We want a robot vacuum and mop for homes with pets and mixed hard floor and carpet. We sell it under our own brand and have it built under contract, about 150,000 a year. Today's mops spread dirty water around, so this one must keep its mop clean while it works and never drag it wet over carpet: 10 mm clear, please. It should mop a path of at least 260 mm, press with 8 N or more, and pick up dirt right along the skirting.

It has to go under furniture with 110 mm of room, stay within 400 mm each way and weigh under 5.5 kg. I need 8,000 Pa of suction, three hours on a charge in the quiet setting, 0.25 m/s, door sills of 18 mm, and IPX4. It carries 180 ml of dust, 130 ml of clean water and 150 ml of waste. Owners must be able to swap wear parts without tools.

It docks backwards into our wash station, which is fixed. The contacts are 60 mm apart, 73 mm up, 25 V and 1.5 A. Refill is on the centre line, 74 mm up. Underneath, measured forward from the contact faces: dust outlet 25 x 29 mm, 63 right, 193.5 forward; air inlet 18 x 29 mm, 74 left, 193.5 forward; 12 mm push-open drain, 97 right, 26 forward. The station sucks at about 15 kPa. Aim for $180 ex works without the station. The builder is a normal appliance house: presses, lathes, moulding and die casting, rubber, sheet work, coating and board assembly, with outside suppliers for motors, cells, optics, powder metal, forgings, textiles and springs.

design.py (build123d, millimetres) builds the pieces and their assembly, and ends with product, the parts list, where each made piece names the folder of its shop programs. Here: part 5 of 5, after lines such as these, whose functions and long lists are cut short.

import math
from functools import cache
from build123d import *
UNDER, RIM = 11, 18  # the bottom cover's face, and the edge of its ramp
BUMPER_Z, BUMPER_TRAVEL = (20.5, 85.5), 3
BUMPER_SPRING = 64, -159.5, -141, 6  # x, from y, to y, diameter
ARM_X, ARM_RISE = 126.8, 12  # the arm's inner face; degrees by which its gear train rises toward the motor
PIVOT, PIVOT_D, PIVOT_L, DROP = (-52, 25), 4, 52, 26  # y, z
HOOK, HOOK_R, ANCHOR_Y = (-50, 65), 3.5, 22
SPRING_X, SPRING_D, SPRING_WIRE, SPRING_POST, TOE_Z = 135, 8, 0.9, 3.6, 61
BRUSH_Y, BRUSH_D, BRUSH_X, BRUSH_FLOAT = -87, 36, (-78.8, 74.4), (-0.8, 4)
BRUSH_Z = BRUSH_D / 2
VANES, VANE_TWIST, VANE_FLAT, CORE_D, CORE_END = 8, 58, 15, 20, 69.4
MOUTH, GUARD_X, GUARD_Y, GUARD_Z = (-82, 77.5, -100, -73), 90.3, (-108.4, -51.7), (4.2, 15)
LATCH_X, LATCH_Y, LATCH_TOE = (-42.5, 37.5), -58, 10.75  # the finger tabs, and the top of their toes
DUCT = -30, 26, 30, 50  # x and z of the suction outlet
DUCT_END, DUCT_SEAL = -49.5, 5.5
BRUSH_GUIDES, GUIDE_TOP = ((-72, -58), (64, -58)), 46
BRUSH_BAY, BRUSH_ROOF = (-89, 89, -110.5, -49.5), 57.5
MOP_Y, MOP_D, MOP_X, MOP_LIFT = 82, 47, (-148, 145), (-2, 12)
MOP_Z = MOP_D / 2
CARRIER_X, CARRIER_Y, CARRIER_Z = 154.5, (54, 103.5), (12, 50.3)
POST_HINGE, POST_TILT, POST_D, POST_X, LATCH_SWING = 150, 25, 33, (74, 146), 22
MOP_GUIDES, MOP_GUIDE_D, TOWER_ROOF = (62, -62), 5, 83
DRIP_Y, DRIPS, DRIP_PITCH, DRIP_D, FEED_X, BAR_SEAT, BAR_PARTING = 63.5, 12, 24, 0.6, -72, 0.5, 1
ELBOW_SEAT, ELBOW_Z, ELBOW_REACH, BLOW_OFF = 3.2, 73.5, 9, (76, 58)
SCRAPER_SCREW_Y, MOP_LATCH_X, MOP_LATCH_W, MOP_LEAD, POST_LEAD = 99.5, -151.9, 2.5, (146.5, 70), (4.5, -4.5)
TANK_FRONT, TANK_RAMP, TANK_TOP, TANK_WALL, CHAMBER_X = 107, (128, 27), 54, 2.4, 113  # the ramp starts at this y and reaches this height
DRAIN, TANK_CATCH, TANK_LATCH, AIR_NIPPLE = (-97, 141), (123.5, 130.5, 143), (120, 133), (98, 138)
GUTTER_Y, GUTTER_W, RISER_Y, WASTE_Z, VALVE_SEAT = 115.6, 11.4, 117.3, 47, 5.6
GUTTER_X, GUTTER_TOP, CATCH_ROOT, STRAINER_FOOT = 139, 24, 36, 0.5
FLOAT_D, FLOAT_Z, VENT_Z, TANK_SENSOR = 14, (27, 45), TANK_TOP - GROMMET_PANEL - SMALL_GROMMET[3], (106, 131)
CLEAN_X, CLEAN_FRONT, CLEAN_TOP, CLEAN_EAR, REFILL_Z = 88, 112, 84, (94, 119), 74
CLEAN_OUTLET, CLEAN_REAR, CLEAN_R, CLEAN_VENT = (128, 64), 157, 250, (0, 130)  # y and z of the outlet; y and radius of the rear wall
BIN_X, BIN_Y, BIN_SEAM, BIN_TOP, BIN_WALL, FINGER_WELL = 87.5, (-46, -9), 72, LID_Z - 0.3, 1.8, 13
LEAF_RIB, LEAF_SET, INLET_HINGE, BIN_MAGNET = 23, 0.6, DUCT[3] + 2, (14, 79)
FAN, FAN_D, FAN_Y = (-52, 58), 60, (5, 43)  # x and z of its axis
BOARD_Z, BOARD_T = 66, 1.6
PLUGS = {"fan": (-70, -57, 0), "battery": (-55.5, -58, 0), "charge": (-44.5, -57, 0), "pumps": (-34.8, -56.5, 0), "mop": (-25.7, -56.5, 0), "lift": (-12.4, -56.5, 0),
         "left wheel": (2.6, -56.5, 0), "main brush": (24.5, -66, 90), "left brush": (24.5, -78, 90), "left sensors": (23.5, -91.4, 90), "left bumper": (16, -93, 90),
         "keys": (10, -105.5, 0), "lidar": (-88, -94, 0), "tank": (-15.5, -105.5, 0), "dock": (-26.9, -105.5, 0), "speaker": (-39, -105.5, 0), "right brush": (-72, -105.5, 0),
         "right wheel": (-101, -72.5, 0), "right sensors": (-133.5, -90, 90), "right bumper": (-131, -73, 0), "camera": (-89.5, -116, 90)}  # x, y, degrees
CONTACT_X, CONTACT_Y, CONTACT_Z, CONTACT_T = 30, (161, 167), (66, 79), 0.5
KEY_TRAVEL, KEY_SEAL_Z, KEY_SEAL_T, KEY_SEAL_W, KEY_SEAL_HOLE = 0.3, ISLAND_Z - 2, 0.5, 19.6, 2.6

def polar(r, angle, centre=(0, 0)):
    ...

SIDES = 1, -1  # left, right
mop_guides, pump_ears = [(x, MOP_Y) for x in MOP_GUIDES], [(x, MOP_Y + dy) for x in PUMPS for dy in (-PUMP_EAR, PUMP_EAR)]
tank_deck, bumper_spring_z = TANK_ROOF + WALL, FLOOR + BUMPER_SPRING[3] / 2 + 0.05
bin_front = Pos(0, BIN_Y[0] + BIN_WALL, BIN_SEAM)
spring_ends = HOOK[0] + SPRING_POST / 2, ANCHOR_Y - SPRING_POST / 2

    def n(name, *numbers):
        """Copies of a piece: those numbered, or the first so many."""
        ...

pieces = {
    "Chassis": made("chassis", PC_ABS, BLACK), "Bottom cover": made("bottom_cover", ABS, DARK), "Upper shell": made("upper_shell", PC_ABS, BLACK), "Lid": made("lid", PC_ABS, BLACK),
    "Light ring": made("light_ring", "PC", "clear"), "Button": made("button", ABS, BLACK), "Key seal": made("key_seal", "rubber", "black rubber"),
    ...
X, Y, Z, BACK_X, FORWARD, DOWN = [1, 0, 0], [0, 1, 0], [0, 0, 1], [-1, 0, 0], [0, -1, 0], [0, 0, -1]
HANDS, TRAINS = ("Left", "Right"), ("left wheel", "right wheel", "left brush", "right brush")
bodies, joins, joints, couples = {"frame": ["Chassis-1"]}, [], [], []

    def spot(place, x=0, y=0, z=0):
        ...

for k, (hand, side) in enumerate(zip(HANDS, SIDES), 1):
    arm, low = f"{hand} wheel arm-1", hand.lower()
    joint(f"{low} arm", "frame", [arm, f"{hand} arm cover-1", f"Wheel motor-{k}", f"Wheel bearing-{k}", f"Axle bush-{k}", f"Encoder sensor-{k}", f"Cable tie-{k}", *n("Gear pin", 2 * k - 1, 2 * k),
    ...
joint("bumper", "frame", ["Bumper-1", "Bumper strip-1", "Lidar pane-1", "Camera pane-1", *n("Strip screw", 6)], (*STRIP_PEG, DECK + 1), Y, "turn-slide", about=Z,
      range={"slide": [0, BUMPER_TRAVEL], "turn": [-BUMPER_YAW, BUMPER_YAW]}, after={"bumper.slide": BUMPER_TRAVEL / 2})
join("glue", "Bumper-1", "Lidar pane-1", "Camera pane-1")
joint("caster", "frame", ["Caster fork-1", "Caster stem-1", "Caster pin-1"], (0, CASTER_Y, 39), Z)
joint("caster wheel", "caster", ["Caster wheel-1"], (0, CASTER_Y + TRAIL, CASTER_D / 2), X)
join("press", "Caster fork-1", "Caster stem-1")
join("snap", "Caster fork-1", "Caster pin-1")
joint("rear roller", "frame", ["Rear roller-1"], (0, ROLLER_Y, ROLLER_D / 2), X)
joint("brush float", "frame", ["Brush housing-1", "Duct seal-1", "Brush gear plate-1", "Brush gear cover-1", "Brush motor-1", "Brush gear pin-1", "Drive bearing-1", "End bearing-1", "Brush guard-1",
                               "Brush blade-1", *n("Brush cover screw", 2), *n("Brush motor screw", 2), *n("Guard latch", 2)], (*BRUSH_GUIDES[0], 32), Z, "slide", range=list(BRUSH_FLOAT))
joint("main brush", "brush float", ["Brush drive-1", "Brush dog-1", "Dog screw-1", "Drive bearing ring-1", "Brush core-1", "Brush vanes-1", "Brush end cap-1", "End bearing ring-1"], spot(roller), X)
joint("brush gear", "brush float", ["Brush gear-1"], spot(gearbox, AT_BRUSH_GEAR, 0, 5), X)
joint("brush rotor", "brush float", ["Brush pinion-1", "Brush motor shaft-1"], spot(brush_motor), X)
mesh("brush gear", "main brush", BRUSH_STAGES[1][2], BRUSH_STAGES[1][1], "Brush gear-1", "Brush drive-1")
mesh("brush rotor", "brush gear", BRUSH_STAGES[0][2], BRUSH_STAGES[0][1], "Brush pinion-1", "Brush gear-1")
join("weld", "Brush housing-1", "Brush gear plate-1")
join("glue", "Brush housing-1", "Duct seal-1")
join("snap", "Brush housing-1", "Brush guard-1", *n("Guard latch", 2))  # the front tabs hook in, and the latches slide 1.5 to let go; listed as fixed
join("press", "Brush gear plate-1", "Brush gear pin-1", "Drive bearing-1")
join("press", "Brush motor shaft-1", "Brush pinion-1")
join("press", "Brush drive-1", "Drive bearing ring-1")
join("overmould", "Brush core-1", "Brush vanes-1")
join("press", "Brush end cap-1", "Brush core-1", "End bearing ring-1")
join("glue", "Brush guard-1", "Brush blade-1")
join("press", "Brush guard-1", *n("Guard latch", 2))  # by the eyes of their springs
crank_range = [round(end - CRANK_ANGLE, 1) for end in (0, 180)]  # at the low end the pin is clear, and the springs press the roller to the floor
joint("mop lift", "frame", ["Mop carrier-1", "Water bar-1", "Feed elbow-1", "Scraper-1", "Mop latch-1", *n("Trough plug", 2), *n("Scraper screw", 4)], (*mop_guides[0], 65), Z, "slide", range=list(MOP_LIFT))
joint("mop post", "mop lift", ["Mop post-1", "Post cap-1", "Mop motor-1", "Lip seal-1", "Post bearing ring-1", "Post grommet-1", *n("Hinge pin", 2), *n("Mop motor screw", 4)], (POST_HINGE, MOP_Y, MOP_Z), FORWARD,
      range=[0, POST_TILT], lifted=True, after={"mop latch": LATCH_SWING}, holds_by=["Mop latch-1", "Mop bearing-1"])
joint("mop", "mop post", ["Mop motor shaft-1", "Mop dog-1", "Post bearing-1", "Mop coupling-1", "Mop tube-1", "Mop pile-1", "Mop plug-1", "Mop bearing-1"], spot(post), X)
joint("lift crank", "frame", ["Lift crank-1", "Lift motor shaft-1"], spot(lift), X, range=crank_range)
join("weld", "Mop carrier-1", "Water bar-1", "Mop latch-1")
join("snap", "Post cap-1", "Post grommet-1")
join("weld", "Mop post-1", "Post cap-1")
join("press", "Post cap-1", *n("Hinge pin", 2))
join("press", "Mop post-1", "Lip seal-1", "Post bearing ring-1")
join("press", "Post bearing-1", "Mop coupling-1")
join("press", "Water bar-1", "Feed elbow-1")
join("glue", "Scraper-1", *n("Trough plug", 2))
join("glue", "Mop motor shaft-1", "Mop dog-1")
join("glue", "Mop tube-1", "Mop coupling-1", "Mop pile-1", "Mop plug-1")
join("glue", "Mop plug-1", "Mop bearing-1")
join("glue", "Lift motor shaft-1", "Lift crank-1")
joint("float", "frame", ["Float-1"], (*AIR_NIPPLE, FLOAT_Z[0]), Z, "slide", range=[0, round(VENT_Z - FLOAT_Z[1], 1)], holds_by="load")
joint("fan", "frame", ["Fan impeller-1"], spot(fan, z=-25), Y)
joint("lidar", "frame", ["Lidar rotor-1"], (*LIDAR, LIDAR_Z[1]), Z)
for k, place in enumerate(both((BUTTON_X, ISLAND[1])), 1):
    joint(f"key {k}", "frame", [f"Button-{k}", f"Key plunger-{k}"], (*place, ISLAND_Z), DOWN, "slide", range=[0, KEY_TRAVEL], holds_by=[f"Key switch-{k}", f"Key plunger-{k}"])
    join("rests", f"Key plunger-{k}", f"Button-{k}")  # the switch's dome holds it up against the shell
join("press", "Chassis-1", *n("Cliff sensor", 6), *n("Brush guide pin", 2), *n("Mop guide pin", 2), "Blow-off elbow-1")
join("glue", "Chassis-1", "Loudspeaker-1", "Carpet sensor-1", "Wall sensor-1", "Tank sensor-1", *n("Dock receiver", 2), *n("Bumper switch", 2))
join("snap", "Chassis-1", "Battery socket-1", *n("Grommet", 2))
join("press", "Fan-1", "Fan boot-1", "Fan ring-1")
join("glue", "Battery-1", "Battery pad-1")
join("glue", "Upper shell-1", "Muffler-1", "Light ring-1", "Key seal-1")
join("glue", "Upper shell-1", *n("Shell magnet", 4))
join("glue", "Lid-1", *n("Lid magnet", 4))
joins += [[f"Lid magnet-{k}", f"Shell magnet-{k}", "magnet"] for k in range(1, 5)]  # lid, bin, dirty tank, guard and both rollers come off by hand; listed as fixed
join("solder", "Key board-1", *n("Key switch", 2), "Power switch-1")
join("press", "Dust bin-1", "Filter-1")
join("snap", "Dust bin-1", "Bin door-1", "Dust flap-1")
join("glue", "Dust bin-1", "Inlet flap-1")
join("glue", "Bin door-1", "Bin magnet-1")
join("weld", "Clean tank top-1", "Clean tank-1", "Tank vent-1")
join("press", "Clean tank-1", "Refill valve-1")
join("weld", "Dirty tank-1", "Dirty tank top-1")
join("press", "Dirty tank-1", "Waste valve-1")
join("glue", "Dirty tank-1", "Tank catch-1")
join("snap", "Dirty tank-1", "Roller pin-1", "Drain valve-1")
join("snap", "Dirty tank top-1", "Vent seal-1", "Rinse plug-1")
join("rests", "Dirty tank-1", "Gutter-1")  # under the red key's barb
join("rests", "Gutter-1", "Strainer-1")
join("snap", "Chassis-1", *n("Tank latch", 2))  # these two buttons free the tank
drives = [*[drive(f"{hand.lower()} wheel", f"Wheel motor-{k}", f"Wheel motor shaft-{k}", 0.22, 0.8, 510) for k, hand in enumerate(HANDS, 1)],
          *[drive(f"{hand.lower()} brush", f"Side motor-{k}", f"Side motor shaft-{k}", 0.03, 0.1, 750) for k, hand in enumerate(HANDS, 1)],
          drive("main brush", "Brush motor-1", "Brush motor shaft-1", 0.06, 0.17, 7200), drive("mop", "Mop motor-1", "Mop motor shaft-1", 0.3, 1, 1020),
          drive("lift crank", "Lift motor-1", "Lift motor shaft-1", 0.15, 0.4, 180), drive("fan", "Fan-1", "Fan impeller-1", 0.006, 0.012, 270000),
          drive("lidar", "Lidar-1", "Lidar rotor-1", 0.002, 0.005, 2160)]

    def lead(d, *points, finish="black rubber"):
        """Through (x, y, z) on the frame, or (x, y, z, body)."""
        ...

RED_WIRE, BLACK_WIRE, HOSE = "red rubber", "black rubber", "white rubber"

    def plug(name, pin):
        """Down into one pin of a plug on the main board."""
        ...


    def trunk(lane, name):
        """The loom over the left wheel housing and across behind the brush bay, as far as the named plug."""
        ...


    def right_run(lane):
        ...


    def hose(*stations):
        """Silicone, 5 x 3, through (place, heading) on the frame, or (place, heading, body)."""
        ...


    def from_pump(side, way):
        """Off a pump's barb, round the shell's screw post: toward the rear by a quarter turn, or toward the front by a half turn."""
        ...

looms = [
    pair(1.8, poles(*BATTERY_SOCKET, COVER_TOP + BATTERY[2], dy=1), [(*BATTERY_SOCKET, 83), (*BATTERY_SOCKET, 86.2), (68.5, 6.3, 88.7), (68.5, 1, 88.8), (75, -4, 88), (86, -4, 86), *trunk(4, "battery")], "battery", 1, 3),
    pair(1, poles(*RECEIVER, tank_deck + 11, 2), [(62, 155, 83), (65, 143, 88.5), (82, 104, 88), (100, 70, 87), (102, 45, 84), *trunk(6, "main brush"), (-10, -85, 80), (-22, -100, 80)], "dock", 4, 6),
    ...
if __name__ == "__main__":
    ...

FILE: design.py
    cables = [
        *[wire for loom in looms for wire in loom],
        lead(1.6, (CONTACT_X, 166.6, CONTACT_Z[1]), (CONTACT_X, 163, 86), (34, 150, 88.5), (78, 102, 88), (96, 70, 87), (99, 45, 84), *trunk(5, "charge"), *plug("charge", 1), finish=RED_WIRE),
        lead(1.6, (-CONTACT_X, 166.6, CONTACT_Z[1]), (-CONTACT_X, 163, 86), (-34, 150, 88.5), (-78, 102, 88), (-89, 78, 85), *right_run(0), (-80, -53, 82), (-54, -54, 82), *plug("charge", 2)),
        lead(0.3, (-24, -157, 52), (-27, -150, 53), (-45, -138, 58), (-68, -124, 68), (-78, -116, 69), (*PLUGS["camera"][:2], BOARD_Z + BOARD_T + 0.8), finish=HOSE),  # flat, 15 ways
        # Hoses: clean tank to water pump, pump to water bar, waste chamber to air pump, its blow-off, and a preformed elbow from the strainer to the waste chamber
        hose(*from_pump(-1, 1), ((-133.5, 120.5, 72), (0.7, 0.7, -0.27)), ((-116, CLEAN_OUTLET[0], 66.5), (1, 0, -0.22)), ((-CLEAN_X - 8, *CLEAN_OUTLET), X)),
        hose(*from_pump(-1, -1), ((FEED_X - ELBOW_REACH, DRIP_Y, ELBOW_Z), X, "mop lift")),
        hose(*from_pump(1, 1), ((132, 122, 79), (-0.7, 0.7, 0.15)), ((113.2, 133.2, 81.8), (-0.95, 0.3, 0)), ((102.5, 136.6, 77.1), (-0.67, 0.21, -0.71)), ((*AIR_NIPPLE, tank_deck + 7), DOWN)),
        hose(*from_pump(1, -1), ((BLOW_OFF[0] + ELBOW_REACH, BLOW_OFF[1], ELBOW_Z), BACK_X)),
        hose(((0, RISER_Y, UNDER + TANK_WALL + 19.5), Z), ((0, RISER_Y, 40), Z), ((0, TANK_RAMP[0] - 5.1, WASTE_Z), Y)),
    ]

    # Order of assembly

    def put(way, *copies, travel=40, **more):
        return {"put": list(copies), "from": list(way), "travel": travel, **more}

    def group(name, first, *steps):
        return {"group": name, "steps": [{"put": [first]}, *steps]}

    def moulded_on(copy):
        return {"put": [copy], "in_place": "poured"}

    def gears_in(k, way, shaft):
        """A gearbox's output shaft with its gear, then the two clusters."""
        return (group(f"output {k}", shaft, put(way if k < 3 else Z, f"Output gear-{k}")), put(way, f"@output {k}", travel=50), put(way, f"First gear-{k}"), put(way, f"Second gear-{k}"))

    def motor_in(k, way, back, motor, number):
        return (put(way, *n("Gear pin", 2 * k - 1, 2 * k)), put(back, f"{motor}-{number}", f"{motor} shaft-{number}"), put(way, f"Pinion-{k}"), put(way, *n(f"{motor} screw", 2 * number - 1, 2 * number)))

    order = [{"put": ["Chassis-1"]}, put(DOWN, *n("Cliff sensor", 6), "Carpet sensor-1"), put(DOWN, "Battery socket-1", travel=80), put(Z, *n("Grommet", 2), "Blow-off elbow-1"),
             put(Z, "Wall sensor-1", "Tank sensor-1", *n("Dock receiver", 2), "Loudspeaker-1", *n("Brush guide pin", 2), *n("Mop guide pin", 2), "Caster stem-1", *n("Charging contact", 2), travel=80),
             put(Z, *n("Contact screw", 2))]
    for k, hand in enumerate(HANDS, 1):
        out, back = (X, BACK_X) if k == 1 else (BACK_X, X)
        order += [
            put(Z, f"Bumper switch-{k}", f"Bumper switch lever-{k}", travel=80),
            group(f"side drive {k}", f"{hand} gear plate-1", *motor_in(k + 2, DOWN, Z, "Side motor", k), *gears_in(k + 2, DOWN, f"Side spindle-{k}"),
                  group(f"gear case {k}", f"{hand} gear case-1", put(Z, f"Spindle bush-{k}"), put(DOWN, f"Felt washer-{k}")), put(DOWN, f"@gear case {k}")),
            put(Z, f"@side drive {k}", travel=90), put(Z, *n("Gearbox screw", 2 * k - 1, 2 * k), travel=70),
            group(f"wheel module {k}", f"{hand} wheel housing-1", put(DOWN, f"Drop switch-{k}", f"Drop switch lever-{k}", travel=60),
                  group(f"arm {k}", f"{hand} wheel arm-1", put(out, f"Wheel bearing-{k}", f"Wheel bearing ring-{k}"), *motor_in(k, out, back, "Wheel motor", k), *gears_in(k, out, f"Wheel axle-{k}"),
                        put(out, f"Encoder magnet-{k}"), group(f"arm cover {k}", f"{hand} arm cover-1", put(back, f"Axle bush-{k}", f"Encoder sensor-{k}")), put(out, f"@arm cover {k}"), put(out, *n("Arm screw", 3 * k - 2, 3 * k - 1, 3 * k)),
                        {"put": [f"Cable tie-{k}"], "in_place": "tied"},
                        group(f"wheel {k}", f"Wheel hub-{k}", moulded_on(f"Tyre-{k}")), put(back, f"@wheel {k}"),
                        {"put": [f"Wheel clip-{k}"], "path": [[0, *polar(5.6, -ARM_RISE)], [20 * back[0], 0, 0]]}),
                  put(DOWN, f"@arm {k}", travel=80), put(out, f"Pivot pin-{k}", travel=60), put(Z, f"Wheel spring-{k}", f"Wheel grommet-{k}")),
            put(DOWN, f"@wheel module {k}", travel=80), put(DOWN, *n("Housing screw", 3 * k - 2, 3 * k - 1, 3 * k))]
    order += [
        group("caster", "Caster fork-1", group("caster wheel", "Caster wheel-1", put(X, "Caster pin-1")), put(DOWN, "@caster wheel")), put(DOWN, "@caster", travel=50),
        group("mop module", "Mop carrier-1", put(Z, "Water bar-1"), put(Z, "Feed elbow-1"), {"put": ["Mop latch-1"], "path": [[0, 0, 3.2], [0, 2.8, 0], [0, 0, 50]]},
              group("scraper", "Scraper-1", put(X, "Trough plug-1"), put(BACK_X, "Trough plug-2")), put(Y, "@scraper"), put(Z, *n("Scraper screw", 4)),
              group("post", "Mop post-1", put(X, "Lip seal-1", travel=90), put(X, "Mop motor-1", "Mop motor shaft-1", travel=100), put(BACK_X, *n("Mop motor screw", 4)),
                    put(BACK_X, "Post bearing-1", "Post bearing ring-1"), put(BACK_X, "Mop dog-1"), group("post cap", "Post cap-1", put(X, "Post grommet-1")), put(X, "@post cap"),
                    group("mop roller", "Mop tube-1", put(X, "Mop coupling-1", travel=100), put(BACK_X, "Mop pile-1", travel=300), put(BACK_X, "Mop plug-1"), put(BACK_X, "Mop bearing-1")),
                    put(BACK_X, "@mop roller", travel=100)),
              put(DOWN, "@post", travel=60), put(FORWARD, "Hinge pin-1"), put(Y, "Hinge pin-2"), put(Z, *n("Mop spring", 2))),
        put(DOWN, "@mop module", travel=90),
        group("lift drive", "Lift clamp-1", put(X, "Lift motor-1", "Lift motor shaft-1"), put(BACK_X, *n("Lift motor screw", 2)), put(BACK_X, "Lift crank-1")),
        {"put": ["@lift drive"], "path": [[4.4, 0, 0], [0, 0, 40]]}, put(Z, *n("Clamp screw", 2)),
        group("brush module", "Brush housing-1", put(X, "Brush gear plate-1"), put(X, "Brush gear pin-1"), put(X, "Drive bearing-1", "Drive bearing ring-1"),
              {"put": ["Brush motor-1", "Brush motor shaft-1"], "path": [[-9.4, 0, 0], [0, 0, 40]]}, put(X, "Brush pinion-1"), put(X, *n("Brush motor screw", 2)), put(X, "Brush drive-1"),
              put(X, "Brush gear-1"), put(X, "Brush gear cover-1"), put(X, *n("Brush cover screw", 2)), {"put": ["Brush dog-1"], "path": [[-12, 0, 0], [0, 0, -30]]},
              {"put": ["Dog screw-1"], "path": [[-12, 0, 0], [0, 0, -30]]}, put(Y, "Duct seal-1"), put(Z, *n("Brush spring", 2), travel=50)),
        put(DOWN, "@brush module", travel=80),
        group("clean tank", "Clean tank-1", put(Y, "Refill valve-1"), put(Z, "Clean tank top-1"), put(Z, "Tank vent-1")), put(Z, "@clean tank"), put(Z, *n("Tank screw", 2)),
        put(Z, "Air pump-1", "Water pump-1"), put(Z, *n("Pump screw", 4)),
        group("fan", "Fan boot-1", put(Y, "Fan grille-1"), put(Y, "Fan-1", "Fan impeller-1"), put(Y, "Fan ring-1")), put(Z, "@fan", travel=70),
        put(Z, "Main board-1", "Camera-1", travel=60), put(Z, *n("Board screw", 5), *n("Sensor screw", 3, 4), travel=60), put(Z, "Lidar-1", "Lidar rotor-1"), put(Z, *n("Sensor screw", 2)),
        group("top", "Upper shell-1", put(Z, *n("Shell magnet", 4), "Light ring-1"), put(DOWN, *n("Button", 2), "Muffler-1", travel=90), put(DOWN, "Key seal-1", travel=90),
              group("keys", "Key board-1", put(Z, *n("Key switch", 2), *n("Key plunger", 2), "Power switch-1")), put(DOWN, "@keys", travel=90), put(DOWN, *n("Key board screw", 3), travel=90)),
        put(Z, "@top", travel=90), put(Z, *n("Shell screw", 6)),
        put(FORWARD, *n("Bumper spring", 2)), group("bumper", "Bumper-1", put(Y, "Lidar pane-1", "Camera pane-1", travel=140)), put(FORWARD, "@bumper", travel=140),
        put(DOWN, "Bumper strip-1"), put(DOWN, *n("Strip screw", 6)),
        group("battery", "Battery-1", put(Z, "Battery pad-1")), put(DOWN, "@battery", travel=90), put(DOWN, "Bottom cover-1"), put(DOWN, *n("Cover screw", 11)),
        group("brush roller", "Brush core-1", moulded_on("Brush vanes-1"), put(BACK_X, "Brush end cap-1"), put(BACK_X, "End bearing-1", "End bearing ring-1")),
        {"put": ["@brush roller"], "turn": {"at": [CORE_END - 6, BRUSH_Y, BRUSH_Z], "axis": FORWARD, "angle": 8.5}, "path": [[-11, 0, -1.6], [0, 0, -50]]},
        group("guard", "Brush guard-1", put(DOWN, "Brush blade-1"),
              *[{"put": [f"Guard latch-{k}"], "turn": {"at": [x + way * 1.3, LATCH_Y, 12.4], "axis": [0, way, 0], "angle": 7}, "path": [[-way * 3.3, 0, 0.4], [0, 0, 30]]}
                for k, (x, way) in enumerate(zip(LATCH_X, (-1, 1)), 1)]),
        {"put": ["@guard"], "turn": {"at": [0, GUARD_Y[0] - 1.7, GUARD_Z[1] + 2.05], "axis": BACK_X, "angle": 8}, "path": [[0, 0.85, -0.1], [0, 0, -40]]},
        # The tufts lie in the mould, and it is the brush that is poured round them
        *[step for k, hand in enumerate(HANDS, 1) for step in (
            group(f"side brush {k}", f"Side brush-{k}", *[moulded_on(copy) for copy in n("Bristle tuft", 3 * k - 2, 3 * k - 1, 3 * k)], put(DOWN, f"{hand} brush cap-1")), put(DOWN, f"@side brush {k}"))],
        group("dirty tank", "Dirty tank-1", put(DOWN, "Drain valve-1"), {"put": ["Tank catch-1"], "path": [[0, -0.2, -15.5], [0, -0.2, 0], [0, 0, -30]]},
              put(Z, *n("Tank latch", 2), "Gutter-1", "Float-1", travel=50), put(Z, "Strainer-1", travel=50),
              put(FORWARD, "Waste valve-1"), group("tank top", "Dirty tank top-1", put(Z, "Vent seal-1", "Rinse plug-1")), put(Z, "@tank top"), group("rear roller", "Rear roller-1", put(X, "Roller pin-1")), put(DOWN, "@rear roller")),
        put(DOWN, "@dirty tank", travel=70),
        group("bin", "Dust bin-1", put(DOWN, "Dust flap-1"), put(Z, "Air flap-1", travel=60), put(Z, "Flap leaf-1", travel=60), put(Z, *n("Leaf screw", 2), travel=60),
              {"put": ["Inlet flap-1"], "path": [[0, 3, 0], [0, 0, 50]]}, put(Z, "Filter-1"), group("door", "Bin door-1", {"put": ["Bin magnet-1"], "path": [[0, 0.2, 0], [0, 0, -30]]}), put(Z, "@door")),
        put(Z, "@bin", travel=80),
        group("lid", "Lid-1", put(DOWN, *n("Lid magnet", 4))), put(Z, "@lid"),
    ]

    def working(turns, wheels):
        """Brushes, mop, fan and lidar after so many turns of the side brushes, with the wheels at the given angle."""
        return {"left wheel": wheels, "right wheel": wheels, "left brush": -360 * turns, "right brush": 360 * turns, "main brush": 720 * turns, "mop": -450 * turns,
                "lidar": 720 * turns, "fan": 1440 * turns}

    latch_root = 16  # where the mop latch bends
    product = {
        "name": "Robot vacuum with self-washing roller mop",
        "yearly": 150000,
        "pieces": pieces, "bodies": bodies, "joins": joins, "joints": joints, "couples": couples, "drives": drives, "cables": cables, "order": order,
        "stops": [*[{"joint": f"{hand.lower()} arm", "at": at, "between": [f"{hand} wheel arm-1", f"{hand} wheel housing-1"]} for hand in HANDS for at in (0, DROP)],
                  *[{"joint": f"key {k}", "at": at, "between": copies} for k in (1, 2)
                    for at, copies in ((0, [f"Button-{k}", "Upper shell-1"]), (KEY_TRAVEL, [f"Key plunger-{k}", f"Key switch-{k}"]))],
                  *[{"joint": "bumper.slide", "at": at, "between": ["Bumper strip-1", "Chassis-1"]} for at in (0, BUMPER_TRAVEL)],
                  *[{"joint": "lift crank", "at": at, "between": ["Lift crank-1", "Lift clamp-1"]} for at in crank_range],
                  {"joint": "mop post", "at": 0, "between": ["Post cap-1", "Mop carrier-1"]},
                  {"joint": "float", "at": 0, "between": ["Float-1", "Dirty tank-1"]}, {"joint": "float", "at": round(VENT_Z - FLOAT_Z[1], 1), "between": ["Float-1", "Vent seal-1"]},
                  {"joint": "brush float", "at": BRUSH_FLOAT[0], "between": ["Brush housing-1", "Bottom cover-1"]}, {"joint": "brush float", "at": BRUSH_FLOAT[1], "between": ["Brush housing-1", "Chassis-1"]}],
        "followers": [{"joint": "mop lift", "between": ["Mop carrier-1", "Lift crank-1"], "toward": -1}],
        "limbs": [{"name": "mop latch", "of": "Mop latch-1", "box": [[-4, -12, -1], [13, latch_root, 4]], "at": [MOP_LATCH_X + 1.25, MOP_Y, MOP_Z + latch_root], "axis": X, "range": [0, LATCH_SWING]},
                  {"name": "tank catch", "of": "Tank catch-1", "box": [[120, 10, -7], [132, CATCH_ROOT, 7]], "at": [0, TANK_CATCH[0] + 0.6, CATCH_ROOT], "axis": X, "range": [0, 4.4]},
                  {"name": "inlet flap", "of": "Inlet flap-1", "box": [[DUCT[0] - 2, DUCT[2] - BIN_SEAM, -1], [DUCT[1] + 2, INLET_HINGE - BIN_SEAM, 1]],
                   "at": spot(bin_front * Rot(0.5, 0, 0), 0, 0.25, INLET_HINGE - BIN_SEAM), "axis": X, "range": [0, 70]}],
        "bends": [[f"Bumper switch lever-{k}", "Bumper-1"] for k in (1, 2)],
        "springs": [spring for k, (hand, side) in enumerate(zip(HANDS, SIDES), 1) for spring in (
            {"copy": f"Wheel spring-{k}", "from": [f"{hand.lower()} arm", [side * SPRING_X, spring_ends[0], HOOK[1]]], "to": ["frame", [side * SPRING_X, spring_ends[1], HOOK[1]]]},
            {"copy": f"Bumper spring-{k}", "from": ["bumper", [side * BUMPER_SPRING[0], BUMPER_SPRING[1], bumper_spring_z]], "to": ["frame", [side * BUMPER_SPRING[0], BUMPER_SPRING[2], bumper_spring_z]]},
            {"copy": f"Brush spring-{k}", "from": ["brush float", [*BRUSH_GUIDES[k - 1], GUARD_Z[1] + 2]], "to": ["frame", [*BRUSH_GUIDES[k - 1], BRUSH_ROOF]]},
            {"copy": f"Mop spring-{k}", "from": ["mop lift", [*mop_guides[k - 1], CARRIER_Z[1]]], "to": ["frame", [*mop_guides[k - 1], TOWER_ROOF]]})],
        "rolls": {"along": FORWARD, "wheels": [["left wheel", "Tyre-1"], ["right wheel", "Tyre-2"], ["caster wheel", "Caster wheel-1"], ["rear roller", "Rear roller-1"]], "driven_by": "left wheel"},
        "show": [{"move": working(2, 250), "seconds": 2, "steady": True}, {"move": {**working(3, 375), "lift crank": crank_range[1]}, "seconds": 1, "steady": True},
                 {"move": {**working(4, 500), "bumper.slide": BUMPER_TRAVEL}, "seconds": 1, "steady": True},
                 {"move": {**working(6, 250), "bumper.slide": 0, "lift crank": 0}, "seconds": 2, "steady": True}],
        "spec": {"size": [325, 347, 96], "grams": 4780, "volts": 21.6, "watts": 61.7, "ip": 4, "run_hours": 3,
                 "flows": [{"of": "air", "bar": 0.08, "in": [0, DUCT_END - 10, sum(DUCT[2:]) / 2], "out": [FAN[0] - 33, FAN_Y[0] + 16, FAN[1] + 22], "open": {"inlet flap": 70}, "bore": 10}]},
    }
